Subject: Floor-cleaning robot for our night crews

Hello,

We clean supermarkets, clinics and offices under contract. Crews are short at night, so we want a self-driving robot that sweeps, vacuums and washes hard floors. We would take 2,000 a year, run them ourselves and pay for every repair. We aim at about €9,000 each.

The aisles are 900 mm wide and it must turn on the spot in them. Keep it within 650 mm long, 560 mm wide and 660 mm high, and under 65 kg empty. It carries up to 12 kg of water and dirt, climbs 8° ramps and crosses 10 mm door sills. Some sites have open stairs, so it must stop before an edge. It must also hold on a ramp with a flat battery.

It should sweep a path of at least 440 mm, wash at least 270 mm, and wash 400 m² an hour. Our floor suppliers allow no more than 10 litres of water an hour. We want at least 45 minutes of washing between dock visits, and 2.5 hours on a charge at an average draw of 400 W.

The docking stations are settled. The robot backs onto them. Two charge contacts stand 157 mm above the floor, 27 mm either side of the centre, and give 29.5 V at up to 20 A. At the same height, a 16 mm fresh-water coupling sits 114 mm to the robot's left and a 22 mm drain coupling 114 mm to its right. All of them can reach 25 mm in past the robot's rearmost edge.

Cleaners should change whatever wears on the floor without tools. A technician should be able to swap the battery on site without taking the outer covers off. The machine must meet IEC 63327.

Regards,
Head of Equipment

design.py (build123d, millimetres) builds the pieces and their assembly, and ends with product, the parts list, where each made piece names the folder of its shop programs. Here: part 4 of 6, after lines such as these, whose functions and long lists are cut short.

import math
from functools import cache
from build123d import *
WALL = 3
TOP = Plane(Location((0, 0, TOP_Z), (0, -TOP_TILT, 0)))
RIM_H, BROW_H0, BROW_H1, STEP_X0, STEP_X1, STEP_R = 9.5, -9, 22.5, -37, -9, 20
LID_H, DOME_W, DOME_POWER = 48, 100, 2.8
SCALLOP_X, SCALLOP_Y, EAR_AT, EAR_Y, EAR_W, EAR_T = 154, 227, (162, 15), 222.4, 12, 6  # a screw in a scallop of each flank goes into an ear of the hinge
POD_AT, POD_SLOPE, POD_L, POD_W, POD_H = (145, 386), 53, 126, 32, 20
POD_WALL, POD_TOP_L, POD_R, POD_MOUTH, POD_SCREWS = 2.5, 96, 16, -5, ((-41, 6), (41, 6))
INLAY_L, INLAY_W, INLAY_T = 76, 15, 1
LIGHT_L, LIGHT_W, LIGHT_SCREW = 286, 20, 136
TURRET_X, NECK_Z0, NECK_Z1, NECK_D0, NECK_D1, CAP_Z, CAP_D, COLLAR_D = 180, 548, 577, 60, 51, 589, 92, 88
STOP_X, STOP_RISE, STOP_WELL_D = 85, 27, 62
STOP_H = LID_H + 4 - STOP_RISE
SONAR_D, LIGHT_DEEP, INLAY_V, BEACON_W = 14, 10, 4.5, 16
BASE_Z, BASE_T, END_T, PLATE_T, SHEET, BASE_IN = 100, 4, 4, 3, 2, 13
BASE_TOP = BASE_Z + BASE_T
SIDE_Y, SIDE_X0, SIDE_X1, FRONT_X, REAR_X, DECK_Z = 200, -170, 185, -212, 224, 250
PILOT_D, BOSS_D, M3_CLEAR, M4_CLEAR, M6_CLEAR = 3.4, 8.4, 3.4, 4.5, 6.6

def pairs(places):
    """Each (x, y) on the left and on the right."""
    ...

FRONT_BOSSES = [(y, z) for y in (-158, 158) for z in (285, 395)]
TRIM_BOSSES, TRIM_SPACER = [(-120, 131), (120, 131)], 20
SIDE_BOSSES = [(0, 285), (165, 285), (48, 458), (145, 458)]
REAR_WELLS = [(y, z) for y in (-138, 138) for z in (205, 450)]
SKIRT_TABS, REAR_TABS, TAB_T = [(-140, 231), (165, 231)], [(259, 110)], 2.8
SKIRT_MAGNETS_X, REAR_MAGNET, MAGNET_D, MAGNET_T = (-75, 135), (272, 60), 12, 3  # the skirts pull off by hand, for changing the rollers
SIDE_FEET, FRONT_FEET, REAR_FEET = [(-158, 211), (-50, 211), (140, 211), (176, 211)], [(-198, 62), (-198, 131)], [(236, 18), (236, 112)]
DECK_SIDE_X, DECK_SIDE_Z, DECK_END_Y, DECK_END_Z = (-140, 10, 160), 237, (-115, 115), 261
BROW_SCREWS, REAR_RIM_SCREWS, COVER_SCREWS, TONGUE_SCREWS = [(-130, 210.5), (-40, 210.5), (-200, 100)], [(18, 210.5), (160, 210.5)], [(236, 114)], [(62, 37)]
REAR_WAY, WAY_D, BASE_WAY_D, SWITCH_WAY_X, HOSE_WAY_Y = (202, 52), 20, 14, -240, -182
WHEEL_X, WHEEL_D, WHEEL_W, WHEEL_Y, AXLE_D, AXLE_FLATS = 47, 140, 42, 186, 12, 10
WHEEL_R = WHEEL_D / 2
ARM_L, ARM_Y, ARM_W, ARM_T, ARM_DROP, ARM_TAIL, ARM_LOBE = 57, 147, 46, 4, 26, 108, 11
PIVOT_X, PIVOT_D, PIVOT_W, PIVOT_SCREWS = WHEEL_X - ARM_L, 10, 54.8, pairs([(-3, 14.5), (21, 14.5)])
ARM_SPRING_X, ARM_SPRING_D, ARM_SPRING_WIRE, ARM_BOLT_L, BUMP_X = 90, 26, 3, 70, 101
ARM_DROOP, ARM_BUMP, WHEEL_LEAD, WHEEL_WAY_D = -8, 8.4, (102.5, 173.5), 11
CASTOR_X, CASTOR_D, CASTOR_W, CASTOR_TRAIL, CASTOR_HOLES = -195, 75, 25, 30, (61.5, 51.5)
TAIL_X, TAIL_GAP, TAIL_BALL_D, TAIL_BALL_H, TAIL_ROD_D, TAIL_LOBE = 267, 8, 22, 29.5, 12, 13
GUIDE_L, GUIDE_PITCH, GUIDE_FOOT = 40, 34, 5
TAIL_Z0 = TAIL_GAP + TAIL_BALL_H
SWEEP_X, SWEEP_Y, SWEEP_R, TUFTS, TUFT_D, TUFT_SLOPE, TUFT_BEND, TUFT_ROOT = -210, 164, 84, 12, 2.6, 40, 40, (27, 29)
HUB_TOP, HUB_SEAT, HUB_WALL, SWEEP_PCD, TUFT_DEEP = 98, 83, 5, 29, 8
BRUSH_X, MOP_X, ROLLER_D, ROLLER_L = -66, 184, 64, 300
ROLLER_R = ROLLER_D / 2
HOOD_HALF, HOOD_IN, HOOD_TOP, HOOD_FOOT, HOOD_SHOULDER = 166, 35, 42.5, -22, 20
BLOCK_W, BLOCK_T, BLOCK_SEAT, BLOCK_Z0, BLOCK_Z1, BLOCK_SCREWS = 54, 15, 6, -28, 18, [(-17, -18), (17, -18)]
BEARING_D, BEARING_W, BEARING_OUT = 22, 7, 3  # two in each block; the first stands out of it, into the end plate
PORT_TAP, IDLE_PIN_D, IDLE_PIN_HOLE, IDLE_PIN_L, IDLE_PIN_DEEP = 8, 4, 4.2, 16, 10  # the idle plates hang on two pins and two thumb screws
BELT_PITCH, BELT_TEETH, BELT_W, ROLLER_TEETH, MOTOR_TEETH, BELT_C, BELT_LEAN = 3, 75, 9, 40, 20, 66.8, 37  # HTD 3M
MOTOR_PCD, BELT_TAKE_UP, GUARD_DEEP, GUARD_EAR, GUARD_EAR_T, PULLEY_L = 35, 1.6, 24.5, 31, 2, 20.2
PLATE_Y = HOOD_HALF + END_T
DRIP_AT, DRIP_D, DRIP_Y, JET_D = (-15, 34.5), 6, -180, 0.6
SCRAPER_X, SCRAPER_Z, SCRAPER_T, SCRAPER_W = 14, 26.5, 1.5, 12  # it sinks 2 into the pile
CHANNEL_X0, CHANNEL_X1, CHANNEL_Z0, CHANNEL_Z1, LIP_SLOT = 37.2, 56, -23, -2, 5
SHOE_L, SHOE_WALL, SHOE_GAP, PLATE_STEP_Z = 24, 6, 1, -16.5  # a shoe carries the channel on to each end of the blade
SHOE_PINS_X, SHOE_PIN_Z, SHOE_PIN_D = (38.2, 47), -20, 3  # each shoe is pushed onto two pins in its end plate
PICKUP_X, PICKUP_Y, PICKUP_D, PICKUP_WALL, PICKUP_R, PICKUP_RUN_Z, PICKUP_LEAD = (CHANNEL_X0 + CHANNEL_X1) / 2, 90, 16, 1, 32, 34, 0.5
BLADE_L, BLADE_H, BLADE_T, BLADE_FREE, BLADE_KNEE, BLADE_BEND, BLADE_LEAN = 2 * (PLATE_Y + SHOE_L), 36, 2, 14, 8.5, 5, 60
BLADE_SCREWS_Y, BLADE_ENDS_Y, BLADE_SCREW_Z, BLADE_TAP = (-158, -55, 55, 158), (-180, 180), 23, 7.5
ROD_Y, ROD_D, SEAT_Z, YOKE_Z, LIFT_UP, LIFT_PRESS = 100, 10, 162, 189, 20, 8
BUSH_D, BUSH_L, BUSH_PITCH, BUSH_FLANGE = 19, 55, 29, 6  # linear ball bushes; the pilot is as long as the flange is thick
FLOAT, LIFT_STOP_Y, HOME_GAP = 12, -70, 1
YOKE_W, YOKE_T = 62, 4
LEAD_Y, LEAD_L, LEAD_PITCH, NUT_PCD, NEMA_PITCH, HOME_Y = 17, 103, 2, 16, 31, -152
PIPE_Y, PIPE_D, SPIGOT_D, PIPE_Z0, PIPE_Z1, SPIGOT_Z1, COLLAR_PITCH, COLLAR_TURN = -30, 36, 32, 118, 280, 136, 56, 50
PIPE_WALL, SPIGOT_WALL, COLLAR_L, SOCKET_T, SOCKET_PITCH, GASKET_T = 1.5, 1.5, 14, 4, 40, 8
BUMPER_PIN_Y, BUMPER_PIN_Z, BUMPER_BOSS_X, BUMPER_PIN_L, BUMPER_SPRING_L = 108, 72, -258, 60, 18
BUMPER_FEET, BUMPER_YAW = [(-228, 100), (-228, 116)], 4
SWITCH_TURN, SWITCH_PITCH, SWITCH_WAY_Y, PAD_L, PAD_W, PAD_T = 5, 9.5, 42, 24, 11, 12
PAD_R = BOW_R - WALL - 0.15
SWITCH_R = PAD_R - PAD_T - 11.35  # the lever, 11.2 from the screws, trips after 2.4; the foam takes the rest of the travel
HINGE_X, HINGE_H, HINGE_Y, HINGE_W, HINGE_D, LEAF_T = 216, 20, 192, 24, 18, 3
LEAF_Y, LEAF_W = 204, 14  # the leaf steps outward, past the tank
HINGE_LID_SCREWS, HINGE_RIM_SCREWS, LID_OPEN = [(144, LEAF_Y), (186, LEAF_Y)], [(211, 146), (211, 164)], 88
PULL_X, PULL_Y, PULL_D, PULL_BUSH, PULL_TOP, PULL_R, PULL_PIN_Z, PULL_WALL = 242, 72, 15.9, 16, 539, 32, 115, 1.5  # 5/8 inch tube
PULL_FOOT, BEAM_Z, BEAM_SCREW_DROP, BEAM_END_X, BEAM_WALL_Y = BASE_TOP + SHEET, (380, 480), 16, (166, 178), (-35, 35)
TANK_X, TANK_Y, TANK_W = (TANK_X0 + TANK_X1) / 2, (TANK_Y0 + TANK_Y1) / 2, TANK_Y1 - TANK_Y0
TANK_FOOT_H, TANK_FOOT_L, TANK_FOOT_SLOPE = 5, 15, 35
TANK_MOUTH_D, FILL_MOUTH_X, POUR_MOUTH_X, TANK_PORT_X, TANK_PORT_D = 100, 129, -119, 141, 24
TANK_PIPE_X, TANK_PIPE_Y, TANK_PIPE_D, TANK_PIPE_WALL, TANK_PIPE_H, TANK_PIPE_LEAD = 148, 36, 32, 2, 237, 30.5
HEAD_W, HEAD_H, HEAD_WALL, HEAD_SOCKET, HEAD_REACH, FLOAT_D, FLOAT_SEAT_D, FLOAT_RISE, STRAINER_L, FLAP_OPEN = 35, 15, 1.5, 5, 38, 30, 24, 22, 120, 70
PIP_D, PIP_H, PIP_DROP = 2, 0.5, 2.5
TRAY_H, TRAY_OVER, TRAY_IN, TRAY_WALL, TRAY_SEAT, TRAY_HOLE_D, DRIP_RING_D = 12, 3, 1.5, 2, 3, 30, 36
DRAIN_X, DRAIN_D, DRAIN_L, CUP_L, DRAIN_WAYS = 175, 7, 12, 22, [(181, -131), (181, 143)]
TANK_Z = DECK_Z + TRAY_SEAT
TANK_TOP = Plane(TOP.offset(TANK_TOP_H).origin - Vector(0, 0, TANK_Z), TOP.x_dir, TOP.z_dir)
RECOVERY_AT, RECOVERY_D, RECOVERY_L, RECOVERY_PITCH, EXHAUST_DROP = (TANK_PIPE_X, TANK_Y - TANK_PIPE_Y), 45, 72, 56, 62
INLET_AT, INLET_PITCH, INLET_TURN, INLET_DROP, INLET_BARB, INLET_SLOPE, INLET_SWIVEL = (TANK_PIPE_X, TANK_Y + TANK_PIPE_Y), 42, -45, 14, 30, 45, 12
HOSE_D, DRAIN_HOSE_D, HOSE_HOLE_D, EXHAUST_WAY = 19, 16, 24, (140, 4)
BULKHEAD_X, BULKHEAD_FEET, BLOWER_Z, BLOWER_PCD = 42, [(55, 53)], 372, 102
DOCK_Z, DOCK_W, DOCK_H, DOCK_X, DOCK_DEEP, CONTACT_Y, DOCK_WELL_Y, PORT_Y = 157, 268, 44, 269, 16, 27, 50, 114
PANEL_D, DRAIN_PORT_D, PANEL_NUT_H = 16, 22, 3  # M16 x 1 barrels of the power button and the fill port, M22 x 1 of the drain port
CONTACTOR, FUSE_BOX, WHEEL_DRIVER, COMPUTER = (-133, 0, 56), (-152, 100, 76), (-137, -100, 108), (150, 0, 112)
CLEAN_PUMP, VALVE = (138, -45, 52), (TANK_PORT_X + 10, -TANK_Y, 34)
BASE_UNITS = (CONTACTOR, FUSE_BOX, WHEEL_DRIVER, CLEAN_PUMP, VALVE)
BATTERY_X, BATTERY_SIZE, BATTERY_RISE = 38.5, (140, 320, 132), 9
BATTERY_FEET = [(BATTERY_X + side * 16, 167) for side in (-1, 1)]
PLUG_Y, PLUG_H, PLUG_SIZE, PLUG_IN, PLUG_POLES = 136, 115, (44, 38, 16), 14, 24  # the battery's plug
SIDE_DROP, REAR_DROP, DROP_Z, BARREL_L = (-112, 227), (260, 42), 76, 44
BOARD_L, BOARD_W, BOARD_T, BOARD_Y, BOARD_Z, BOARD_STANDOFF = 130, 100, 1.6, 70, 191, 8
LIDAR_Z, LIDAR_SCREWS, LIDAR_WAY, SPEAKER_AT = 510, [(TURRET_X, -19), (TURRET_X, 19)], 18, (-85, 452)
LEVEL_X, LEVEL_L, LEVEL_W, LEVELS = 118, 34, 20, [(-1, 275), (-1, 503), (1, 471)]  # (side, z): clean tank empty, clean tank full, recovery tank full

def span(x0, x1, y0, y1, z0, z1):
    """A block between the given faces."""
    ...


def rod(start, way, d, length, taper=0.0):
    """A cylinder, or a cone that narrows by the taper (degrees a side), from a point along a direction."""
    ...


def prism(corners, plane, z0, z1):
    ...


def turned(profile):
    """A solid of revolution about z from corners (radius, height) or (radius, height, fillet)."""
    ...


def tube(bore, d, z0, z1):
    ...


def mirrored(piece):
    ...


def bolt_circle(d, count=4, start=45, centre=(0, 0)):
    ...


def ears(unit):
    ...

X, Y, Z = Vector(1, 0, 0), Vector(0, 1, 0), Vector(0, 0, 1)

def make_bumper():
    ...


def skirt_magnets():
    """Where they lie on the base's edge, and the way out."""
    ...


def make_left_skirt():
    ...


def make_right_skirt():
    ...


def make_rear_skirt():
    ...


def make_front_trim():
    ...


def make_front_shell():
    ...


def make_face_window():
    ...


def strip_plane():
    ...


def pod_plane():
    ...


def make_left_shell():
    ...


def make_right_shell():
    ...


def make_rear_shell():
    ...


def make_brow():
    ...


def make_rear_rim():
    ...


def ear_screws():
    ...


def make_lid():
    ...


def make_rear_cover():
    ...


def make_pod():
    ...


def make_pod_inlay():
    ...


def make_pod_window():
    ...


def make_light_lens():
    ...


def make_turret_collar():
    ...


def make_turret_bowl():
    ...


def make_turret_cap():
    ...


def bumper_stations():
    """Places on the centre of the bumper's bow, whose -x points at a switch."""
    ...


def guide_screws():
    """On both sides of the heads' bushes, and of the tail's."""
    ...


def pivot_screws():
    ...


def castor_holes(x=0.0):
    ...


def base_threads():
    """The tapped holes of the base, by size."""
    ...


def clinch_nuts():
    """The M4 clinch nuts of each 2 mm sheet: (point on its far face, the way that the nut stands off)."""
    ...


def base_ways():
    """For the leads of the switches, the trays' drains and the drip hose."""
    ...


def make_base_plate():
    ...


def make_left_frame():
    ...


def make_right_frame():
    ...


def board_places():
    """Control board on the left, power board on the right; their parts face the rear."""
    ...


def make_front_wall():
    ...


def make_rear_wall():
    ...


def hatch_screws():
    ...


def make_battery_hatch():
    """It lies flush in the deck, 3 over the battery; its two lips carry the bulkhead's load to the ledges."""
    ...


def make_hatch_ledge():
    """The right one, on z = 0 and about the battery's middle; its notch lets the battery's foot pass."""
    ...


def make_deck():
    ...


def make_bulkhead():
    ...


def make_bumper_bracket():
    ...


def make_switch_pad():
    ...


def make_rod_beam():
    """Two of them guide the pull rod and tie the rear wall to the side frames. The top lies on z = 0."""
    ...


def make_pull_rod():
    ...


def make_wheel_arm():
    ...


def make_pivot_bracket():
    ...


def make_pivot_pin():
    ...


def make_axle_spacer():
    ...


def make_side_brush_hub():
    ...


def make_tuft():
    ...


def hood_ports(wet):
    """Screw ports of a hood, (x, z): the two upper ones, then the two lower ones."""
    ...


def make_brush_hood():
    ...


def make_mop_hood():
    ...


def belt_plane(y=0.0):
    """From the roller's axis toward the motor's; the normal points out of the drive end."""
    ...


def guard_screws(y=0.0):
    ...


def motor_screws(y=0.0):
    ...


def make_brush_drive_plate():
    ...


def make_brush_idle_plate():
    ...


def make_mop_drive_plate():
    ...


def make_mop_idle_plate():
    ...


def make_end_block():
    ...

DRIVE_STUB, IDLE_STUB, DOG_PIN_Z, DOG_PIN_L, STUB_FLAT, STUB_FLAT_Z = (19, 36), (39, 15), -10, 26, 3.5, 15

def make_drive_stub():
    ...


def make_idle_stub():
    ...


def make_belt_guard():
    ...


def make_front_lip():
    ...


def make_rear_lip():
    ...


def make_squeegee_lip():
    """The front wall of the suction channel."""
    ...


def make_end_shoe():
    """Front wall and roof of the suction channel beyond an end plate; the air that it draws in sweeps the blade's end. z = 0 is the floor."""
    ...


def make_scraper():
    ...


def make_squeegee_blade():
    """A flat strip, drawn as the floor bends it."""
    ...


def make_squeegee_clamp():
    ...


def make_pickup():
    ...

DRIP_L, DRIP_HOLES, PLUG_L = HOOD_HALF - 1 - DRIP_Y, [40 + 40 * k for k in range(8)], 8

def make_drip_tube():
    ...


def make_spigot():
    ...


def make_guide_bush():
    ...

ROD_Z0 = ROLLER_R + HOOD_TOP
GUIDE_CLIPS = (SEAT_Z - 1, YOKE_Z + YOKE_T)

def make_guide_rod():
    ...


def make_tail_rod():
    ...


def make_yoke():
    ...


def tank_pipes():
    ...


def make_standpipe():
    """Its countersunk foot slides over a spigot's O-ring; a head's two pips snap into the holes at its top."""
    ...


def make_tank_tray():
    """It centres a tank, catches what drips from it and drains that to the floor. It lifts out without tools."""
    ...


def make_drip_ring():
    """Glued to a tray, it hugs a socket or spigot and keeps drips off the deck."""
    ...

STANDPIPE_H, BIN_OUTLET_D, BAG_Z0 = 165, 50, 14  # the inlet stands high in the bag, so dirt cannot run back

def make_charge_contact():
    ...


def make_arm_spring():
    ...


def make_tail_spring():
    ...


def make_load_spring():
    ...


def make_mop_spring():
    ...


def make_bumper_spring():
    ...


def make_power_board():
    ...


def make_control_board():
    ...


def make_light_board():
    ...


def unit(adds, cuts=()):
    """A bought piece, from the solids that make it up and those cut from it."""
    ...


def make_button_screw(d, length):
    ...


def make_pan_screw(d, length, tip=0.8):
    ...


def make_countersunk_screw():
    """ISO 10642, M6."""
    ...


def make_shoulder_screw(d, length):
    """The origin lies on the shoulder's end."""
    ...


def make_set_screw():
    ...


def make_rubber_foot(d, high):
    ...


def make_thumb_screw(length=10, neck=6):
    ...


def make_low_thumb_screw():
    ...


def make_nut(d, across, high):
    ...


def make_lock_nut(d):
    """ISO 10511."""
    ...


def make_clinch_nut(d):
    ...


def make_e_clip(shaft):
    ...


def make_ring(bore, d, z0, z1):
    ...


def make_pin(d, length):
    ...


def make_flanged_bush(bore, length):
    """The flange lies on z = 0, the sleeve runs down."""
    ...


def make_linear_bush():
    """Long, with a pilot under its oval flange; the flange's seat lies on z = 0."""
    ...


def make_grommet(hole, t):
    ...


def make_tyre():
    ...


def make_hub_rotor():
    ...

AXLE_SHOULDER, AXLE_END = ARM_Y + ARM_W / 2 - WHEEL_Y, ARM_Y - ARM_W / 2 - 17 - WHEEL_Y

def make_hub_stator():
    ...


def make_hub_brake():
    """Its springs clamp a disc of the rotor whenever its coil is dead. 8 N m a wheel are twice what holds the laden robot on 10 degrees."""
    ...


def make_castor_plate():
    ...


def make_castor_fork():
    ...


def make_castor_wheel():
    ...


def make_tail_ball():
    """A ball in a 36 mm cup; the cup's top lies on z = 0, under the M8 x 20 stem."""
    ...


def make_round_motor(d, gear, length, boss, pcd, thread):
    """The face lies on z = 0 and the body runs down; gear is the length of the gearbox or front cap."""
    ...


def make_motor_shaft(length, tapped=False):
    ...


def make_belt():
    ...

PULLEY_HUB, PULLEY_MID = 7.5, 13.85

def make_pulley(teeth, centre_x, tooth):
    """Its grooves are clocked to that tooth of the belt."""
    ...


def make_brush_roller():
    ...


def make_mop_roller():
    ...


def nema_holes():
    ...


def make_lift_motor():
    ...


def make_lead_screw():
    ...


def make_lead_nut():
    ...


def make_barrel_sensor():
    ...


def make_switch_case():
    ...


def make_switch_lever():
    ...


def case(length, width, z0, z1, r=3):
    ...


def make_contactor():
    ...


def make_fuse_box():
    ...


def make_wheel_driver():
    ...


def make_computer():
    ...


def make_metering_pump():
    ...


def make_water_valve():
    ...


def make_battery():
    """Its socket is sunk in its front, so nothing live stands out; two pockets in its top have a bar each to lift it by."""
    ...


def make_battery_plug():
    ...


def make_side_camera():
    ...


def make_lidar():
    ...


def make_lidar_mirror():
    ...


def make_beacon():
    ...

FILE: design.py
def pipe_head(solids=(), cuts=()):
    """A flat duct that is pushed onto a standpipe, whose top lies on z = 0, and reaches toward -x."""
    half, t = HEAD_W / 2, HEAD_WALL
    duct = lambda wall: prism([(x, y, 6 - wall) for x, y in ((half - wall, half - wall), (wall - half - HEAD_REACH, half - wall), (wall - half - HEAD_REACH, wall - half), (half - wall, wall - half))], Plane.XY, wall, HEAD_H - wall)
    pips = [rod((side * (TANK_PIPE_D / 2 + 0.5), 0, -PIP_DROP), X * -side, PIP_D - 0.1, PIP_H + 0.5, 15) for side in (-1, 1)]
    return unit([duct(0) - duct(t), tube(TANK_PIPE_D - 0.06, HEAD_W - 0.2, -HEAD_SOCKET, 0), *pips, *solids], [rod((0, 0, 0), Z, TANK_PIPE_D - 2 * TANK_PIPE_WALL, t), *cuts])


FLOAT_Z = -math.sqrt(FLOAT_D ** 2 - FLOAT_SEAT_D ** 2) / 2 - FLOAT_RISE  # the ball's centre, at rest


def make_float_cage():
    floor = FLOAT_Z - FLOAT_D / 2
    bars = [rod((x, y, floor), Z, 3, -floor) for x, y in bolt_circle(FLOAT_D + 3.6, centre=(-HEAD_REACH, 0))]
    return pipe_head([*bars, Pos(-HEAD_REACH, 0) * case(28, 28, floor - HEAD_WALL, floor, 2)], [rod((-HEAD_REACH, 0, 0), Z, FLOAT_SEAT_D, HEAD_WALL)])


def make_float_ball():
    return unit([Solid.make_sphere(FLOAT_D / 2)])


INLET_FLAP_AT = (-23.5, 0, HEAD_H - HEAD_WALL - 1.5)


def make_inlet_head():
    """The duct ends at two jambs and a sill, over the strainer."""
    (x, _, z), half = INLET_FLAP_AT, HEAD_W / 2 - HEAD_WALL
    jambs = [span(x + 1.3, x + 2.8, side * (half - 2), side * half, HEAD_WALL, HEAD_H - HEAD_WALL) for side in (-1, 1)]
    return pipe_head([*jambs, rod((x, -half, z), Y, 1.2, 2 * half)], [span(2.5 - half - HEAD_REACH, x + 1.3, 0.5 - half, half - 0.5, 0, HEAD_WALL)])


def make_inlet_flap():
    """The air lifts it; it hangs shut when the blower stops, and slopping water presses it on its seat."""
    (x, _, z), half = INLET_FLAP_AT, HEAD_W / 2 - HEAD_WALL - 0.8
    return unit([span(x - 1.3, x + 1.3, -half, half, 0.3, z), rod((x, -half, z), Y, 2.6, 2 * half)], [rod((x, -half, z), Y, 1.4, 2 * half)])


def make_strainer():
    """A basket with 1.5 slots that keeps hair, lint and grit out of the tank; two hooks clip it over the inlet head."""
    half, tip = HEAD_W / 2, HEAD_H + 3
    hook = [(half - 1, -6), (half + 1.3, -6), (half + 1.3, tip), (half + 0.5, tip), (half - 0.6, HEAD_H + 0.6), (half - 0.6, HEAD_H), (half + 0.1, HEAD_H), (half + 0.1, -0.5), (half - 1, -0.5)]
    hooks = [prism([(side * y, z) for y, z in hook], Plane.YZ, -HEAD_REACH - 4, -HEAD_REACH + 4) for side in (-1, 1)]
    basket = lambda wall: Pos(-HEAD_REACH + 0.5, 0) * case(HEAD_W - 2 * wall, HEAD_W - 2 * wall, wall - STRAINER_L, 0, 6 - wall)
    slots = [span(-HEAD_REACH + u - 0.25, -HEAD_REACH + u + 1.25, -HEAD_W, HEAD_W, 5 - STRAINER_L, -8) for u in range(-9, 12, 3)]
    return unit([basket(0), *hooks], [basket(HEAD_WALL), *slots])


def make_tray_plug():
    return unit([rod((0, 0, -TRAY_WALL), Z, TRAY_HOLE_D + 0.3, TRAY_WALL), rod((0, 0, 0), Z, DRIP_RING_D - 1, SHEET)])


def make_drain_cup():
    return unit([turned([(2, -CUP_L), (4, -CUP_L), (4, -15), (6.7, -13), (6.7, -1.5), (8.5, -1.5), (8.5, 0), (5.2, 0), (5.2, -12), (2, -14)])])


def make_drip_elbow():
    """Pushed onto the tube along z; the barb points along y."""
    return unit([rod((0, 0, -6), Z, 10, 15), rod((0, 0, -2), Y, 6, 16)], [rod((0, 0, 0), Z, DRIP_D, 9), rod((0, 0, -3.5), Z, 3, 4), rod((0, 0, -2), Y, 3, 16)])


def make_dock_port(barrel, bore):
    """Its poppet is not drawn"""
    r = bore / 2
    return unit([turned([(r, -22), (r + 1, -22), (r + 1, -13), (barrel / 2, -13), (barrel / 2, 0), (barrel / 2 + 2.5, 0), (barrel / 2 + 2.5, 3), (r + 3, 3), (r + 3, -10), (r, -10)])])


def make_power_button():
    return unit([turned([(0, -24), (PANEL_D / 2, -24), (PANEL_D / 2, 0), (9.2, 0), (8.6, 1.6), (6, 1.6), (6, 1), (0, 1)])])


EMERGENCY_STOP_D = 16  # threaded body in the hole
EMERGENCY_STOP_COLLAR = 20  # collar diameter
EMERGENCY_STOP_COLLAR_H = 5  # collar height
EMERGENCY_STOP_HEAD = 30  # mushroom head diameter
EMERGENCY_STOP_HEAD_H = 14  # head height
EMERGENCY_STOP_RISE = 27  # head's top above the panel, without a key
EMERGENCY_STOP_TRAVEL = 4  # travel to the latch
EMERGENCY_STOP_KEY_D = 0  # lock barrel in the head, 0 for twist release
EMERGENCY_STOP_PANEL = 2  # panel thickness that it is drawn for
EMERGENCY_STOP_MAX_PANEL = 3.5  # thickest panel
EMERGENCY_STOP_NUT = 20  # fixing ring diameter
EMERGENCY_STOP_NUT_H = 4  # fixing ring height
EMERGENCY_STOP_DEEP = 28  # depth behind the panel's front, without solder tabs
EMERGENCY_STOP_BLOCK_W = 8.8  # width of one contact block
EMERGENCY_STOP_BLOCK_L = 17.8  # length of the contact blocks
EMERGENCY_STOP_BLOCKS = 2  # contact blocks side by side
EMERGENCY_STOP_SCREW = 0  # head of a terminal screw, turned from behind (0: solder tabs)
EMERGENCY_STOP_TERM_W = 2.8  # solder tab's width (0: screw terminals)
EMERGENCY_STOP_TERM_T = 0.5  # solder tab's thickness
EMERGENCY_STOP_TERM_L = 6  # solder tab's length


def make_emergency_stop_body():
    with BuildPart() as body:
        Cylinder(EMERGENCY_STOP_COLLAR / 2, EMERGENCY_STOP_COLLAR_H, align=(Align.CENTER, Align.CENTER, Align.MIN))
        fillet(body.edges().group_by(Axis.Z)[-1], 1.2)
        Cylinder(EMERGENCY_STOP_D / 2, EMERGENCY_STOP_MAX_PANEL + EMERGENCY_STOP_NUT_H + 2, rotation=(180, 0, 0), align=(Align.CENTER, Align.CENTER, Align.MIN))
        with Locations((0, 0, EMERGENCY_STOP_COLLAR_H)):
            Cylinder(0.41 * EMERGENCY_STOP_D + 0.15, 2 * EMERGENCY_STOP_TRAVEL + 2, mode=Mode.SUBTRACT)  # the head's stem slides here
    return body.part


def make_emergency_stop_head():
    with BuildPart() as head:
        with Locations((0, 0, EMERGENCY_STOP_RISE - EMERGENCY_STOP_HEAD_H / 2)):
            Cylinder(EMERGENCY_STOP_HEAD / 2, EMERGENCY_STOP_HEAD_H)
        fillet(head.edges().group_by(Axis.Z)[-1], 0.5 * EMERGENCY_STOP_HEAD_H)
        fillet(head.edges().group_by(Axis.Z)[0], 1.5)
        with Locations((0, 0, EMERGENCY_STOP_COLLAR_H - 0.8)):
            Cylinder(0.41 * EMERGENCY_STOP_D, EMERGENCY_STOP_RISE - EMERGENCY_STOP_COLLAR_H - 2, align=(Align.CENTER, Align.CENTER, Align.MIN))
        if EMERGENCY_STOP_KEY_D:
            with Locations((0, 0, EMERGENCY_STOP_RISE - 1)):
                Cylinder(EMERGENCY_STOP_KEY_D / 2, 5, align=(Align.CENTER, Align.CENTER, Align.MIN))
            with Locations((0, 0, EMERGENCY_STOP_RISE + 4)):
                Box(2, 0.55 * EMERGENCY_STOP_KEY_D, 6, mode=Mode.SUBTRACT)  # keyway
        else:
            with BuildSketch(Plane.XY.offset(EMERGENCY_STOP_RISE)):  # arrows that show the way to turn
                for a in (0, 120, 240):
                    SlotArc(CenterArc((0, 0), 0.19 * EMERGENCY_STOP_HEAD, a, 60), 0.035 * EMERGENCY_STOP_HEAD)
                    with Locations(Location((0.19 * EMERGENCY_STOP_HEAD * math.cos(math.radians(a)), 0.19 * EMERGENCY_STOP_HEAD * math.sin(math.radians(a)), 0), (0, 0, a + 30))):
                        RegularPolygon(0.07 * EMERGENCY_STOP_HEAD, 3)
            extrude(amount=-0.7, mode=Mode.SUBTRACT)
    return head.part


def make_emergency_stop_nut():
    with BuildPart() as nut:
        with Locations((0, 0, -EMERGENCY_STOP_PANEL - EMERGENCY_STOP_NUT_H / 2)):
            Cylinder(EMERGENCY_STOP_NUT / 2, EMERGENCY_STOP_NUT_H)
            with PolarLocations(EMERGENCY_STOP_NUT / 2, 12):
                Cylinder(0.05 * EMERGENCY_STOP_NUT, EMERGENCY_STOP_NUT_H, mode=Mode.SUBTRACT)
            Cylinder(EMERGENCY_STOP_D / 2, EMERGENCY_STOP_NUT_H, mode=Mode.SUBTRACT)
    return nut.part


def make_emergency_stop_contacts():
    top = -EMERGENCY_STOP_MAX_PANEL - EMERGENCY_STOP_NUT_H - 2
    with BuildPart() as contacts:
        with Locations((0, 0, top - 3)):
            Box(EMERGENCY_STOP_COLLAR, EMERGENCY_STOP_COLLAR, 6)  # coupling on the body's end
        fillet(contacts.edges().filter_by(Axis.Z), 2)
        with Locations((0, 0, (top - 6 - EMERGENCY_STOP_DEEP) / 2)):
            with GridLocations(EMERGENCY_STOP_BLOCK_W, 0, EMERGENCY_STOP_BLOCKS, 1):
                Box(EMERGENCY_STOP_BLOCK_W - 0.3, EMERGENCY_STOP_BLOCK_L, EMERGENCY_STOP_DEEP + top - 6)
        if EMERGENCY_STOP_SCREW:
            with GridLocations(EMERGENCY_STOP_BLOCK_W, EMERGENCY_STOP_BLOCK_L, EMERGENCY_STOP_BLOCKS, 2):
                with Locations((0, 0, 8 - EMERGENCY_STOP_DEEP)):
                    Box(4.5, 12, 4.5, mode=Mode.SUBTRACT)  # the wire goes in at the block's end
            with GridLocations(EMERGENCY_STOP_BLOCK_W, EMERGENCY_STOP_BLOCK_L - 10, EMERGENCY_STOP_BLOCKS, 2):
                with Locations((0, 0, -EMERGENCY_STOP_DEEP)):
                    Cylinder(EMERGENCY_STOP_SCREW / 2 + 0.5, 6, mode=Mode.SUBTRACT)
                with Locations((0, 0, 2.2 - EMERGENCY_STOP_DEEP)):
                    Cylinder(EMERGENCY_STOP_SCREW / 2, 2.4)  # terminal screw, sunk
                with Locations((0, 0, 1 - EMERGENCY_STOP_DEEP)):
                    Box(EMERGENCY_STOP_SCREW, 1, 1.6, mode=Mode.SUBTRACT)
        else:
            with Locations((0, 0, -EMERGENCY_STOP_DEEP - EMERGENCY_STOP_TERM_L / 2)):
                with GridLocations(EMERGENCY_STOP_BLOCK_W, EMERGENCY_STOP_BLOCK_L - 1.6 * EMERGENCY_STOP_TERM_W, EMERGENCY_STOP_BLOCKS, 2):
                    Box(EMERGENCY_STOP_TERM_W, EMERGENCY_STOP_TERM_T, EMERGENCY_STOP_TERM_L)
    return contacts.part


def make_hinge_base():
    """The left one; the origin lies on the pin, and the foot runs toward the middle."""
    foot, half = RIM_H - HINGE_H, HINGE_W / 2
    lug = Plane(Location((0, 0, 0), (0, LID_OPEN, 0))) * span(-13, -6, 0.1, half, LEAF_T, LEAF_T + 5)
    screws = [rod((x - HINGE_X, HINGE_Y - y, foot), Z, M4_CLEAR, 4) for x, y in HINGE_RIM_SCREWS]
    return unit([rod((0, 0.1, 0), Y, HINGE_D, half - 0.1), rod((0, -half, 0), Y, 8, half + 1), lug, span(-6, 9, 0.1, half, foot, 0), span(-12, 9, 0.1, 53, foot, foot + LEAF_T)], screws)


def ear_thread(side):
    """In a hinge arm: where it begins and ends."""
    return [(EAR_AT[0] - HINGE_X, side * (y - HINGE_Y), EAR_AT[1] - HINGE_H) for y in (EAR_Y, EAR_Y - EAR_T)]


def make_hinge_arm():
    half, x0, y0, y1 = HINGE_W / 2, HINGE_LID_SCREWS[0][0] - HINGE_X - 7, HINGE_Y - LEAF_Y - LEAF_W / 2, HINGE_Y - LEAF_Y + LEAF_W / 2
    (x, outer, z), (_, inner, _) = ear_thread(-1)
    leaf = prism([(x0, y0, 3), (-9.3, y0, 3), (-9.3, half), (-18, half), (-18, y1, 3), (x0, y1, 3)], Plane.XY, 0, LEAF_T)
    ear = prism([(y0, 0), (inner, 0), (inner, z - 3.5), (outer, z - 3.5), (outer, LEAF_T, 2), (y0, LEAF_T)], Plane.YZ, x - 5, x + 5)
    screws = [rod((u - HINGE_X, HINGE_Y - y, 0), Z, M4_CLEAR, 4) for u, y in HINGE_LID_SCREWS] + [rod((x, outer, z), Y, 3, EAR_T)]
    return unit([rod((0, -half, 0), Y, HINGE_D, half), leaf, ear, prism([(-18, 0), (0, 0), (0, 9), (-14, 12, 2), (-18, LEAF_T)], Plane.XZ, 0, half)], [rod((0, -half, 0), Y, 8.04, half), *screws])


def make_speaker():
    return unit([turned([(0, 3), (20, 0), (25, 0), (25, 3), (12, 12), (12, 19), (0, 19)])])


def make_level_sensor():
    return unit([case(LEVEL_L, LEVEL_W, 0, 4)])


# ---- Where the copies stand ----

SIDES = (-1, 1)


def at(point, way=Z, x=None):
    """A place whose z points along a direction."""
    return (Plane(point, x, way) if x else Plane(point, z_dir=way)).location


def both_flanks(plane):
    flip = lambda v: Vector(v.X, -v.Y, v.Z)
    return [plane.location, at(flip(plane.origin), flip(plane.z_dir), -flip(plane.x_dir))]


def screws(places, z, way=Z):
    return [at((x, y, z), way) for x, y in places]


if __name__ == "__main__":
    top, strips, pods, boards = TOP.location, both_flanks(strip_plane()), both_flanks(pod_plane()), board_places()
    lights = [strip * Location((0, 0, -LIGHT_DEEP - BOARD_T), (0, 0, turn)) for strip, turn in zip(strips, (0, 180))]
    arms = [Pos(PIVOT_X, side * ARM_Y, WHEEL_R) for side in SIDES]
    wheels = [at((WHEEL_X, side * WHEEL_Y, WHEEL_R), Y * side, X) for side in SIDES]
    pivots = [arm * at((0, -side * PIVOT_W / 2, 0), Y * side, X) for arm, side in zip(arms, SIDES)]
    castor = Location((CASTOR_X, 0, BASE_Z), (0, 0, 180))
    sweeps = [Pos(SWEEP_X, side * SWEEP_Y, 0) * Rot(0, 0, 8) for side in SIDES]
    sweep_motors = [at((SWEEP_X, side * SWEEP_Y, BASE_TOP), -Z, X) for side in SIDES]
    heads = brush, mop = [Pos(x, 0, ROLLER_R) for x in (BRUSH_X, MOP_X)]
    blocks = [head * at((0, y, 0), -Y, X) for head in heads for y in (HOOD_HALF, -PLATE_Y)]
    belts = [head * belt_plane(PLATE_Y).location for head in heads]
    motors = [belt * Pos(BELT_C, 0, -END_T) for belt in belts]
    along = belt_plane().x_dir
    spindles = [head * at((0, HOOD_HALF + BEARING_OUT - 2 * BEARING_W, 0), Y, along) for head in heads]
    bearings = [place * Pos(0, 0, k * BEARING_W - BEARING_OUT) for place in blocks for k in (0, 1)]
    ports = [[head * Pos(x, 0, z) for x, z in hood_ports(bool(wet))] for wet, head in enumerate(heads)]
    lifts = [at((x, LEAD_Y, YOKE_Z + YOKE_T), -Z, X) for x in (BRUSH_X, MOP_X)]
    rods = pairs([(BRUSH_X, ROD_Y), (MOP_X, ROD_Y)])
    blade = at((MOP_X + CHANNEL_X1, 0, 0), X, Y)
    drip = mop * at((DRIP_AT[0], DRIP_Y, DRIP_AT[1]), Y, (-DRIP_AT[0], 0, -DRIP_AT[1]))
    slides = [at((BUMPER_BOSS_X, side * BUMPER_PIN_Y, BUMPER_PIN_Z), X) for side in SIDES]
    switches = [station * at((-SWITCH_R, 0, 0), -Z, -Y) for station in bumper_stations()]
    hinges = [top * Pos(HINGE_X, side * HINGE_Y, HINGE_H) for side in SIDES]
    tanks, trays = ([Pos(0, side * TANK_Y, z) for side in SIDES] for z in (TANK_Z, DECK_Z))
    tank_tops = [place * TANK_TOP.location for place in tanks]
    handles = [place * Location((TANK_X, 0, 1), (0, 0, turn)) for place, turn in zip(tank_tops, (0, 180))]  # the bails fold inward
    pipe_feet = [tanks[1] * Pos(x, y, TANK_FOOT_H) for x, y in tank_pipes()]
    air_head, water_head = (place * Pos(0, 0, TANK_PIPE_H) for place in pipe_feet)
    sockets = [place * Pos(TANK_PORT_X, 0, -SHEET) for place in trays]
    recovery, inlet = (Pos(x, y, DECK_Z - SHEET) for x, y in (RECOVERY_AT, INLET_AT))
    dust_valve = Pos(BRUSH_X, PIPE_Y, DECK_Z + STANDPIPE_H)
    dock, blower = at((DOCK_X, 0, DOCK_Z), X, Y), at((BULKHEAD_X + SHEET, 0, BLOWER_Z), X, Y)
    stop, lidar, bowl = top * Pos(STOP_X, 0, STOP_H), Pos(TURRET_X, 0, LIDAR_Z), Pos(TURRET_X, 0, NECK_Z1)
    on_base = lambda unit_place: Pos(*unit_place[:2], BASE_TOP)
    on_wall = Pos(FRONT_X, 0, 0)

    m3x6, m3x8, m4x6, m4x8, m4x10, m4x12, m4x16, m6x12 = (make_button_screw(*size) for size in ((3, 6), (3, 8), (4, 6), (4, 8), (4, 10), (4, 12), (4, 16), (6, 12)))
    tapping, long_tapping, pod_tapping, light_tapping = (make_pan_screw(*size) for size in ((4.2, 13), (4.2, 32), (2.9, 13), (2.9, 8)))
    m2x10, e_clip, barrel, tuft, grommet = make_pan_screw(2, 10, 0.12), make_e_clip(ROD_D), make_barrel_sensor(), make_tuft(), make_grommet(WAY_D, SHEET)
    pod, inlay, pod_window, lens, light_board, side_camera = make_pod(), make_pod_inlay(), make_pod_window(), make_light_lens(), make_light_board(), make_side_camera()
    arm, bracket, pivot_pin, spacer, arm_spring = make_wheel_arm(), make_pivot_bracket(), make_pivot_pin(), make_axle_spacer(), make_arm_spring()
    tyre, rotor, stator, hub = make_tyre(), make_hub_rotor(), make_hub_stator(), make_side_brush_hub()
    block, drive_stub, idle_stub, guard, belt, front_lip = make_end_block(), make_drive_stub(), make_idle_stub(), make_belt_guard(), make_belt(), make_front_lip()
    big_pulley, small_pulley = make_pulley(ROLLER_TEETH, 0, 62), make_pulley(MOTOR_TEETH, BELT_C, 26)
    linear_bush, guide_rod, yoke, load_spring, mop_spring, lift_motor = make_linear_bush(), make_guide_rod(), make_yoke(), make_load_spring(), make_mop_spring(), make_lift_motor()
    contact, hinge_base, hinge_arm, beam, clinch = make_charge_contact(), make_hinge_base(), make_hinge_arm(), make_rod_beam(), make_clinch_nut(4)

    tray, standpipe, drip_ring, ledge, shoe, sensor_nut, thumb_screw = make_tank_tray(), make_standpipe(), make_drip_ring(), make_hatch_ledge(), make_end_shoe(), make_nut(12, 18, 6), make_thumb_screw()

    assembly = Compound(children=[
        Location() * make_base_plate(),  # Base plate-1
        Location() * make_left_frame(),  # Left frame-1
        Location() * make_right_frame(),  # Right frame-1
        Location() * make_front_wall(),  # Front wall-1
        Location() * make_rear_wall(),  # Rear wall-1
        Location() * make_deck(),  # Deck-1
        Location() * make_bulkhead(),  # Bulkhead-1
        Location() * make_battery_hatch(),  # Battery hatch-1
        *[Location((BATTERY_X, 0, DECK_Z - SHEET - SOCKET_T), (0, 0, turn)) * ledge for turn in (180, 0)],  # Hatch ledge
        *[place * m4x8 for place in screws(pairs(hatch_screws()), DECK_Z)],  # Hatch screw
        *[at(point, way) * clinch for nuts in clinch_nuts().values() for point, way in nuts],  # Clinch nut
        *[Pos(0, 0, z) * beam for z in BEAM_Z],  # Rod beam
        *[at((REAR_X + PLATE_T, y, z - BEAM_SCREW_DROP), X) * m4x8 for z in BEAM_Z for y in BEAM_WALL_Y],  # Beam screw
        *[at((x, side * (SIDE_Y + PLATE_T), z - BEAM_SCREW_DROP), Y * side) * m4x8 for side in SIDES for z in BEAM_Z for x in BEAM_END_X],  # Beam screw
        *[place * m4x8 for place in screws(pairs(SIDE_FEET), BASE_TOP + SHEET) + screws(pairs(FRONT_FEET), BASE_Z, -Z) + screws(pairs(REAR_FEET), BASE_TOP + SHEET)],  # Frame screw
        *[at((x, side * SIDE_Y, DECK_SIDE_Z), Y * side) * m4x8 for side in SIDES for x in DECK_SIDE_X],  # Deck screw
        *[at((x, y, DECK_END_Z), X * way) * m4x8 for x, way in ((FRONT_X + 2 * SHEET, 1), (REAR_X - 2 * SHEET, -1)) for y in DECK_END_Y],  # Deck screw
        *[place * make_thumb_screw(6) for place in screws(pairs(BULKHEAD_FEET), DECK_Z + SHEET)],  # Bulkhead screw
        *[Pos(x, y, DECK_Z) * grommet for x, y in pairs([REAR_WAY])],  # Grommet
        at((REAR_X, -PORT_Y, DOCK_Z), X) * grommet,  # Grommet-3
        at((REAR_X, PORT_Y, DOCK_Z), X) * make_grommet(HOSE_HOLE_D, SHEET),  # Drain grommet-1
        Pos(*EXHAUST_WAY, BASE_TOP) * make_grommet(HOSE_HOLE_D, BASE_T),  # Hose grommet-1
        *[Pos(x, y, BASE_TOP) * make_grommet(BASE_WAY_D, BASE_T) for x, y in base_ways()],  # Base grommet
        *[Pos(x, y, BASE_TOP) * make_grommet(WHEEL_WAY_D, BASE_T) for x, y in pairs([WHEEL_LEAD])],  # Wheel grommet

        Location() * make_bumper(),  # Bumper-1
        Location() * make_left_skirt(),  # Left skirt-1
        Location() * make_right_skirt(),  # Right skirt-1
        Location() * make_rear_skirt(),  # Rear skirt-1
        *[place * make_shoulder_screw(5, 3) for place in screws(pairs(SKIRT_TABS + REAR_TABS), BASE_Z, -Z)],  # Skirt screw
        *[at(point, way) * make_pin(MAGNET_D, MAGNET_T) for point, way in skirt_magnets()],  # Skirt magnet
        Location() * make_front_trim(),  # Front trim-1
        *[at((FRONT_X, y, z), -X) * make_ring(M4_CLEAR, 8, 0, TRIM_SPACER) for y, z in TRIM_BOSSES],  # Trim spacer
        *[at((FRONT_X + SHEET, y, z), X) * long_tapping for y, z in TRIM_BOSSES],  # Trim screw
        Location() * make_front_shell(),  # Front shell-1
        Location() * make_face_window(),  # Face window-1
        Location() * make_left_shell(),  # Left shell-1
        Location() * make_right_shell(),  # Right shell-1
        Location() * make_rear_shell(),  # Rear shell-1
        *[at((FRONT_X + SHEET, y, z), X) * tapping for y, z in FRONT_BOSSES],  # Shell screw
        *[at((x, side * (SIDE_Y - SHEET), z), Y * -side) * tapping for side in SIDES for x, z in SIDE_BOSSES],  # Shell screw
        *[at((REAR_X + WALL, y, z), X) * m4x8 for y, z in REAR_WELLS],  # Rear screw
        *[place * pod for place in pods],  # Pod
        *[place * Pos(0, INLAY_V, POD_H - INLAY_T + 0.2) * inlay for place in pods],  # Pod inlay
        *[place * Location((0, POD_MOUTH + SHEET, 0), (90, 0, 0)) * pod_window for place in pods],  # Pod window
        *[place * side_camera for place in pods],  # Side camera
        *[place * at((u, v, -WALL - 2), -Z) * pod_tapping for place in pods for u, v in POD_SCREWS],  # Pod screw
        *[place * lens for place in strips],  # Light lens
        *[place * light_board for place in lights],  # Light board
        *[place * at((side * LIGHT_SCREW, 0, -LIGHT_DEEP - BOARD_T), -Z) * light_tapping for place in strips for side in SIDES],  # Light screw
        top * make_brow(),  # Brow-1
        top * make_rear_rim(),  # Rear rim-1
        *[top * place * m4x8 for place in screws(pairs(BROW_SCREWS + REAR_RIM_SCREWS), RIM_H)],  # Rim screw
        top * make_lid(),  # Lid-1
        hinges[0] * hinge_base,  # Left hinge base-1
        hinges[0] * hinge_arm,  # Left hinge arm-1
        hinges[1] * mirrored(hinge_base),  # Right hinge base-1
        hinges[1] * mirrored(hinge_arm),  # Right hinge arm-1
        *[top * place * tapping for place in screws(pairs(HINGE_LID_SCREWS), HINGE_H, -Z)],  # Lid screw
        *[top * at(point, Y * side) * make_button_screw(3, 10) for point, side in zip(ear_screws(), SIDES)],  # Ear screw
        *[top * place * m4x12 for place in screws(pairs(HINGE_RIM_SCREWS), RIM_H + LEAF_T)],  # Hinge screw
        top * make_rear_cover(),  # Rear cover-1
        *[top * place * tapping for place in screws(pairs(COVER_SCREWS), RIM_H + WALL)],  # Cover screw
        *[top * place * m4x12 for place in screws(pairs(TONGUE_SCREWS), RIM_H + WALL)],  # Tongue screw
        stop * make_emergency_stop_body(),  # Stop button-1
        stop * make_emergency_stop_head(),  # Stop head-1
        stop * Pos(0, 0, -0.5) * make_emergency_stop_nut(),  # Stop nut-1
        stop * make_emergency_stop_contacts(),  # Stop contacts-1
        lidar * make_lidar(),  # Lidar-1
        lidar * make_lidar_mirror(),  # Lidar mirror-1
        *[place * m3x6 for place in screws(LIDAR_SCREWS, LIDAR_Z - SHEET, -Z)],  # Lidar screw
        top * Pos(TURRET_X + 3, 0, LID_H + 0.3) * make_turret_collar(),  # Turret collar-1
        bowl * make_turret_bowl(),  # Turret bowl-1
        bowl * make_beacon(),  # Dock receiver-1
        *[bowl * Pos(0, side * 14, 2) * m3x6 for side in SIDES],  # Turret screw
        Pos(TURRET_X, 0, CAP_Z) * make_turret_cap(),  # Turret cap-1

        *[place * bracket for place in arms],  # Pivot bracket
        *[place * m4x8 for place in screws(pivot_screws(), BASE_Z - PLATE_T, -Z)],  # Pivot screw
        *[place * arm for place in arms],  # Wheel arm
        *[place * at((0, side * ARM_W / 2, 0), Y * side) * make_flanged_bush(PIVOT_D, ARM_T) for place in arms for side in SIDES],  # Arm bush
        *[place * pivot_pin for place in pivots],  # Pivot pin
        *[place * Pos(0, 0, PIVOT_W + 0.625) * Rot(0, 0, -90 * side) * e_clip for place, side in zip(pivots, SIDES)],  # Pivot clip
        *[place * Pos(ARM_SPRING_X, 0, ARM_T - ARM_DROP) * arm_spring for place in arms],  # Arm spring
        *[place * make_shoulder_screw(8, ARM_BOLT_L) for place in screws(base_threads()[6], BASE_Z, -Z)],  # Droop bolt
        *[place * make_lock_nut(6) for place in screws(base_threads()[6], BASE_TOP)],  # Droop nut
        *[Pos(PIVOT_X + BUMP_X, side * (ARM_Y - ARM_W / 2 + ARM_T / 2), BASE_Z) * make_rubber_foot(10, 3) for side in SIDES],  # Bump stop
        *[place * tyre for place in wheels],  # Tyre
        *[place * rotor for place in wheels],  # Hub rotor
        *[place * stator for place in wheels],  # Hub stator
        *[place * make_hub_brake() for place in wheels],  # Hub brake
        *[place * Pos(0, 0, AXLE_SHOULDER - ARM_W + ARM_T) * spacer for place in wheels],  # Axle spacer
        *[place * at((0, 0, AXLE_SHOULDER - ARM_W), -Z) * make_lock_nut(12) for place in wheels],  # Axle nut
        castor * make_castor_plate(),  # Castor plate-1
        castor * make_castor_fork(),  # Castor fork-1
        castor * make_castor_wheel(),  # Castor wheel-1
        *[castor * place * m6x12 for place in screws(castor_holes(), -2.5, -Z)],  # Castor screw
        *[place * make_clinch_nut(6) for place in screws(castor_holes(CASTOR_X), BASE_TOP)],  # Castor nut
        Pos(TAIL_X, 0, TAIL_Z0) * make_tail_ball(),  # Tail ball-1
        Pos(TAIL_X, 0, TAIL_Z0) * make_tail_rod(),  # Tail rod-1
        Pos(TAIL_X, 0, TAIL_Z0) * make_tail_spring(),  # Tail spring-1
        Pos(TAIL_X, 0, BASE_TOP) * make_e_clip(TAIL_ROD_D),  # Tail clip-1
        at((TAIL_X, 0, BASE_Z), -Z, X) * make_guide_bush(),  # Guide bush-1

        *[place * make_round_motor(36, 33, 90, 20, SWEEP_PCD, 3) for place in sweep_motors],  # Side brush motor
        *[place * Rot(0, 0, -8) * make_motor_shaft(BASE_TOP - HUB_SEAT, True) for place in sweep_motors],  # Side brush shaft
        *[place * Pos(x, y, BASE_T) * m3x8 for place in sweep_motors for x, y in bolt_circle(SWEEP_PCD)],  # Gear motor screw
        *[place * hub for place in sweeps],  # Side brush hub
        *[place * Rot(0, 0, 360 * k / TUFTS) * tuft for place in sweeps for k in range(TUFTS)],  # Tuft
        *[place * at((0, 0, HUB_SEAT - 3), -Z) * make_thumb_screw(neck=46) for place in sweeps],  # Hub screw

        brush * make_brush_hood(),  # Brush hood-1
        brush * make_brush_drive_plate(),  # Brush drive plate-1
        brush * make_brush_idle_plate(),  # Brush idle plate-1
        mop * make_mop_hood(),  # Mop hood-1
        mop * make_mop_drive_plate(),  # Mop drive plate-1
        mop * make_mop_idle_plate(),  # Mop idle plate-1
        *[port * at((0, PLATE_Y, 0), Y) * tapping for own in ports for port in own],  # Hood screw
        *[port * at((0, -PLATE_Y, 0), -Y) * thumb_screw for own in ports for port in own[:2]],  # Plate screw
        *[port * at((0, IDLE_PIN_DEEP - HOOD_HALF, 0), -Y) * make_pin(IDLE_PIN_D, IDLE_PIN_L) for own in ports for port in own[2:]],  # Plate pin
        *[place * block for place in blocks],  # End block
        *[place * Pos(x, y, BLOCK_SEAT) * m4x10 for place in blocks for x, y in BLOCK_SCREWS],  # Block screw
        *[place * make_ring(13, BEARING_D, 0, BEARING_W) for place in bearings],  # Bearing outer ring
        *[place * make_ring(8, 12.5, 0, BEARING_W) for place in bearings],  # Bearing inner ring
        *[place * drive_stub for place in spindles],  # Drive stub
        *[place * at((-DOG_PIN_L / 2, 0, DOG_PIN_Z), X) * make_pin(3, DOG_PIN_L) for place in spindles],  # Dog pin
        *[head * at((0, BEARING_OUT - PLATE_Y, 0), -Y, X) * idle_stub for head in heads],  # Idle stub
        brush * at((0, 0, 0), Y, along) * make_brush_roller(),  # Brush roller-1
        mop * at((0, 0, 0), Y, along) * make_mop_roller(),  # Mop roller-1
        motors[0] * make_round_motor(42, 10, 100, 22, MOTOR_PCD, 4),  # Brush motor-1
        motors[0] * make_motor_shaft(22),  # Brush motor shaft-1
        motors[1] * make_round_motor(42, 36, 104, 22, MOTOR_PCD, 4),  # Mop motor-1
        motors[1] * make_motor_shaft(22),  # Mop motor shaft-1
        *[head * at(point, Y) * m4x10 for head in heads for point in motor_screws(PLATE_Y)],  # Motor screw
        *[place * Pos(0, 0, 1) * big_pulley for place in belts],  # Roller pulley
        *[place * Pos(BELT_C, 0, 1) * small_pulley for place in belts],  # Motor pulley
        *[place * at((x, 0, 1 + PULLEY_HUB / 2), X) * make_set_screw() for place in belts for x in (STUB_FLAT + 4, BELT_C + 7)],  # Set screw
        *[place * Pos(0, 0, 1 + PULLEY_MID) * belt for place in belts],  # Belt
        *[place * guard for place in belts],  # Belt guard
        *[head * at(point, Y) * m4x6 for head in heads for point in guard_screws(PLATE_Y + GUARD_EAR_T)],  # Guard screw
        *[head * at((-HOOD_IN - 3.8, 0, HOOD_FOOT - 9), X, Y) * front_lip for head in heads],  # Front lip
        brush * at((HOOD_IN + 1.8, 0, HOOD_FOOT - 9), X, Y) * make_rear_lip(),  # Rear lip-1
        Pos(BRUSH_X, PIPE_Y, 0) * make_spigot(),  # Spigot-1
        mop * at((SCRAPER_X - SCRAPER_T / 2, 0, SCRAPER_Z), X, Y) * make_scraper(),  # Scraper-1
        at((MOP_X + CHANNEL_X0 - SHEET, 0, 0), X, Y) * make_squeegee_lip(),  # Squeegee lip-1
        *[Pos(MOP_X, side * (PLATE_Y + SHOE_L / 2), 0) * shoe for side in SIDES],  # End shoe
        *[mop * at((x, side * HOOD_HALF, SHOE_PIN_Z), Y * side) * make_pin(SHOE_PIN_D, DOG_PIN_L) for side in SIDES for x in SHOE_PINS_X],  # Shoe pin
        blade * make_squeegee_blade(),  # Squeegee blade-1
        blade * Pos(0, 0, BLADE_T) * make_squeegee_clamp(),  # Squeegee clamp-1
        *[blade * Pos(y, BLADE_SCREW_Z, BLADE_T + SHEET) * thumb_screw for y in BLADE_SCREWS_Y],  # Thumb screw
        *[blade * Pos(y, BLADE_SCREW_Z, BLADE_T + SHEET) * make_low_thumb_screw() for y in BLADE_ENDS_Y],  # End screw
        *[blade * at((y, BLADE_SCREW_Z, 0), -Z) * make_ring(4, 12, 0, 5) for y in BLADE_ENDS_Y],  # Blade nut
        drip * make_drip_tube(),  # Drip tube-1
        drip * Pos(0, 0, DRIP_L - PLUG_L) * make_pin(4, PLUG_L),  # Plug pin-1
        mop * at((DRIP_AT[0], DRIP_Y, DRIP_AT[1]), Y, -X) * make_drip_elbow(),  # Drip elbow-1
        mop * Pos(PICKUP_X, 0, 0) * make_pickup(),  # Pickup-1

        *[Pos(x, y, BASE_TOP) * linear_bush for x, y in rods],  # Linear bush
        *[place * m4x10 for place in screws(guide_screws()[:-2], BASE_TOP + BUSH_FLANGE) + screws(guide_screws()[-2:], BASE_Z - GUIDE_FOOT, -Z)],  # Guide screw
        *[Pos(x, y, ROD_Z0) * guide_rod for x, y in rods],  # Guide rod
        *[place * make_countersunk_screw() for place in screws(rods, ROLLER_R + HOOD_IN + 0.03, -Z)],  # Rod screw
        *[Pos(x, y, z) * e_clip for x, y in rods for z in GUIDE_CLIPS],  # Rod clip
        *[at((x, y, SEAT_Z + 1), -Z) * make_flanged_bush(ROD_D, YOKE_Z - SEAT_Z - 1 - FLOAT) for x, y in rods],  # Spring seat
        *[Pos(x, y, SEAT_Z + 1) * load_spring for x, y in rods[:2]],  # Load spring
        *[Pos(x, y, SEAT_Z + 1) * mop_spring for x, y in rods[2:]],  # Mop spring
        *[Pos(x, LIFT_STOP_Y, BASE_Z) * make_rubber_foot(12, BASE_Z - ROD_Z0 - LIFT_UP) for x in (BRUSH_X, MOP_X)],  # Lift stop
        *[Pos(x, 0, YOKE_Z) * yoke for x in (BRUSH_X, MOP_X)],  # Yoke
        *[place * lift_motor for place in lifts],  # Lift motor
        *[place * make_lead_screw() for place in lifts],  # Lead screw
        *[place * Pos(x, y, YOKE_T) * m3x8 for place in lifts for x, y in nema_holes()],  # Lift screw
        *[Pos(x, LEAD_Y, BASE_TOP) * make_lead_nut() for x in (BRUSH_X, MOP_X)],  # Lead nut
        *[Pos(x + side * NUT_PCD / 2, LEAD_Y, BASE_TOP + 3.5) * m3x8 for x in (BRUSH_X, MOP_X) for side in SIDES],  # Nut screw
        *[Pos(x, HOME_Y, ROD_Z0 + LIFT_UP + HOME_GAP) * barrel for x in (BRUSH_X, MOP_X)],  # Home sensor
        *[Pos(x, y, DROP_Z) * barrel for x, y in pairs([SIDE_DROP, REAR_DROP])],  # Drop sensor
        *[Location((x, y, BASE_TOP), (0, 0, 0 if abs(y) > SIDE_Y else 30)) * sensor_nut for x, y in base_threads()[12]],  # Sensor nut

        *[at((BUMPER_BOSS_X + (BUMPER_PIN_L + BUMPER_SPRING_L) / 2, side * BUMPER_PIN_Y, BASE_Z), -Z, X) * make_bumper_bracket() for side in SIDES],  # Bumper bracket
        *[place * m4x8 for place in screws(pairs(BUMPER_FEET), BASE_Z - SHEET, -Z)],  # Bracket screw
        *[place * make_ring(6, 7, -8, 0) for place in slides],  # Bumper insert
        *[place * make_shoulder_screw(8, BUMPER_PIN_L) for place in slides],  # Bumper pin
        *[place * make_bumper_spring() for place in slides],  # Bumper spring
        *[place * make_switch_case() for place in switches],  # Bumper switch
        *[place * make_switch_lever() for place in switches],  # Switch lever
        *[place * Pos(side * SWITCH_PITCH / 2, 0, 6.4) * m2x10 for place in switches for side in SIDES],  # Switch screw
        *[station * at((-PAD_R, 0, -0.5 - PAD_W / 2), X, Y) * make_switch_pad() for station in bumper_stations()],  # Switch pad
        *[at((PULL_X, side * PULL_Y, z), Z * way) * make_flanged_bush(PULL_BUSH, 8) for z, way in ((BEAM_Z[0] - PLATE_T, -1), (BEAM_Z[1], 1)) for side in SIDES],  # Pull rod bush
        Pos(PULL_X, 0, 0) * make_pull_rod(),  # Pull rod-1
        *[at((PULL_X, side * PULL_Y - 12, PULL_PIN_Z), Y) * make_pin(4, 24) for side in SIDES],  # Pull rod pin

        Pos(BATTERY_X, 0, BASE_TOP) * make_battery(),  # Battery-1
        *[place * m4x8 for place in screws(pairs(BATTERY_FEET), BASE_TOP + 3)],  # Battery screw
        Pos(BATTERY_X - BATTERY_SIZE[0] / 2, PLUG_Y, BASE_TOP + PLUG_H) * make_battery_plug(),  # Battery plug-1
        on_base(CONTACTOR) * make_contactor(),  # Contactor-1
        on_base(FUSE_BOX) * make_fuse_box(),  # Main fuse-1
        on_base(WHEEL_DRIVER) * make_wheel_driver(),  # Wheel driver-1
        on_base(CLEAN_PUMP) * make_metering_pump(),  # Metering pump-1
        on_base(VALVE) * make_water_valve(),  # Water valve-1
        *[place * m4x8 for each in BASE_UNITS for place in screws(ears(each), BASE_TOP + 3)],  # Unit screw
        Pos(*COMPUTER[:2], DECK_Z) * make_computer(),  # Computer-1
        *[place * m4x8 for place in screws(ears(COMPUTER), DECK_Z + 3)],  # Computer screw
        boards[1] * make_power_board(),  # Power board-1
        boards[0] * make_control_board(),  # Control board-1
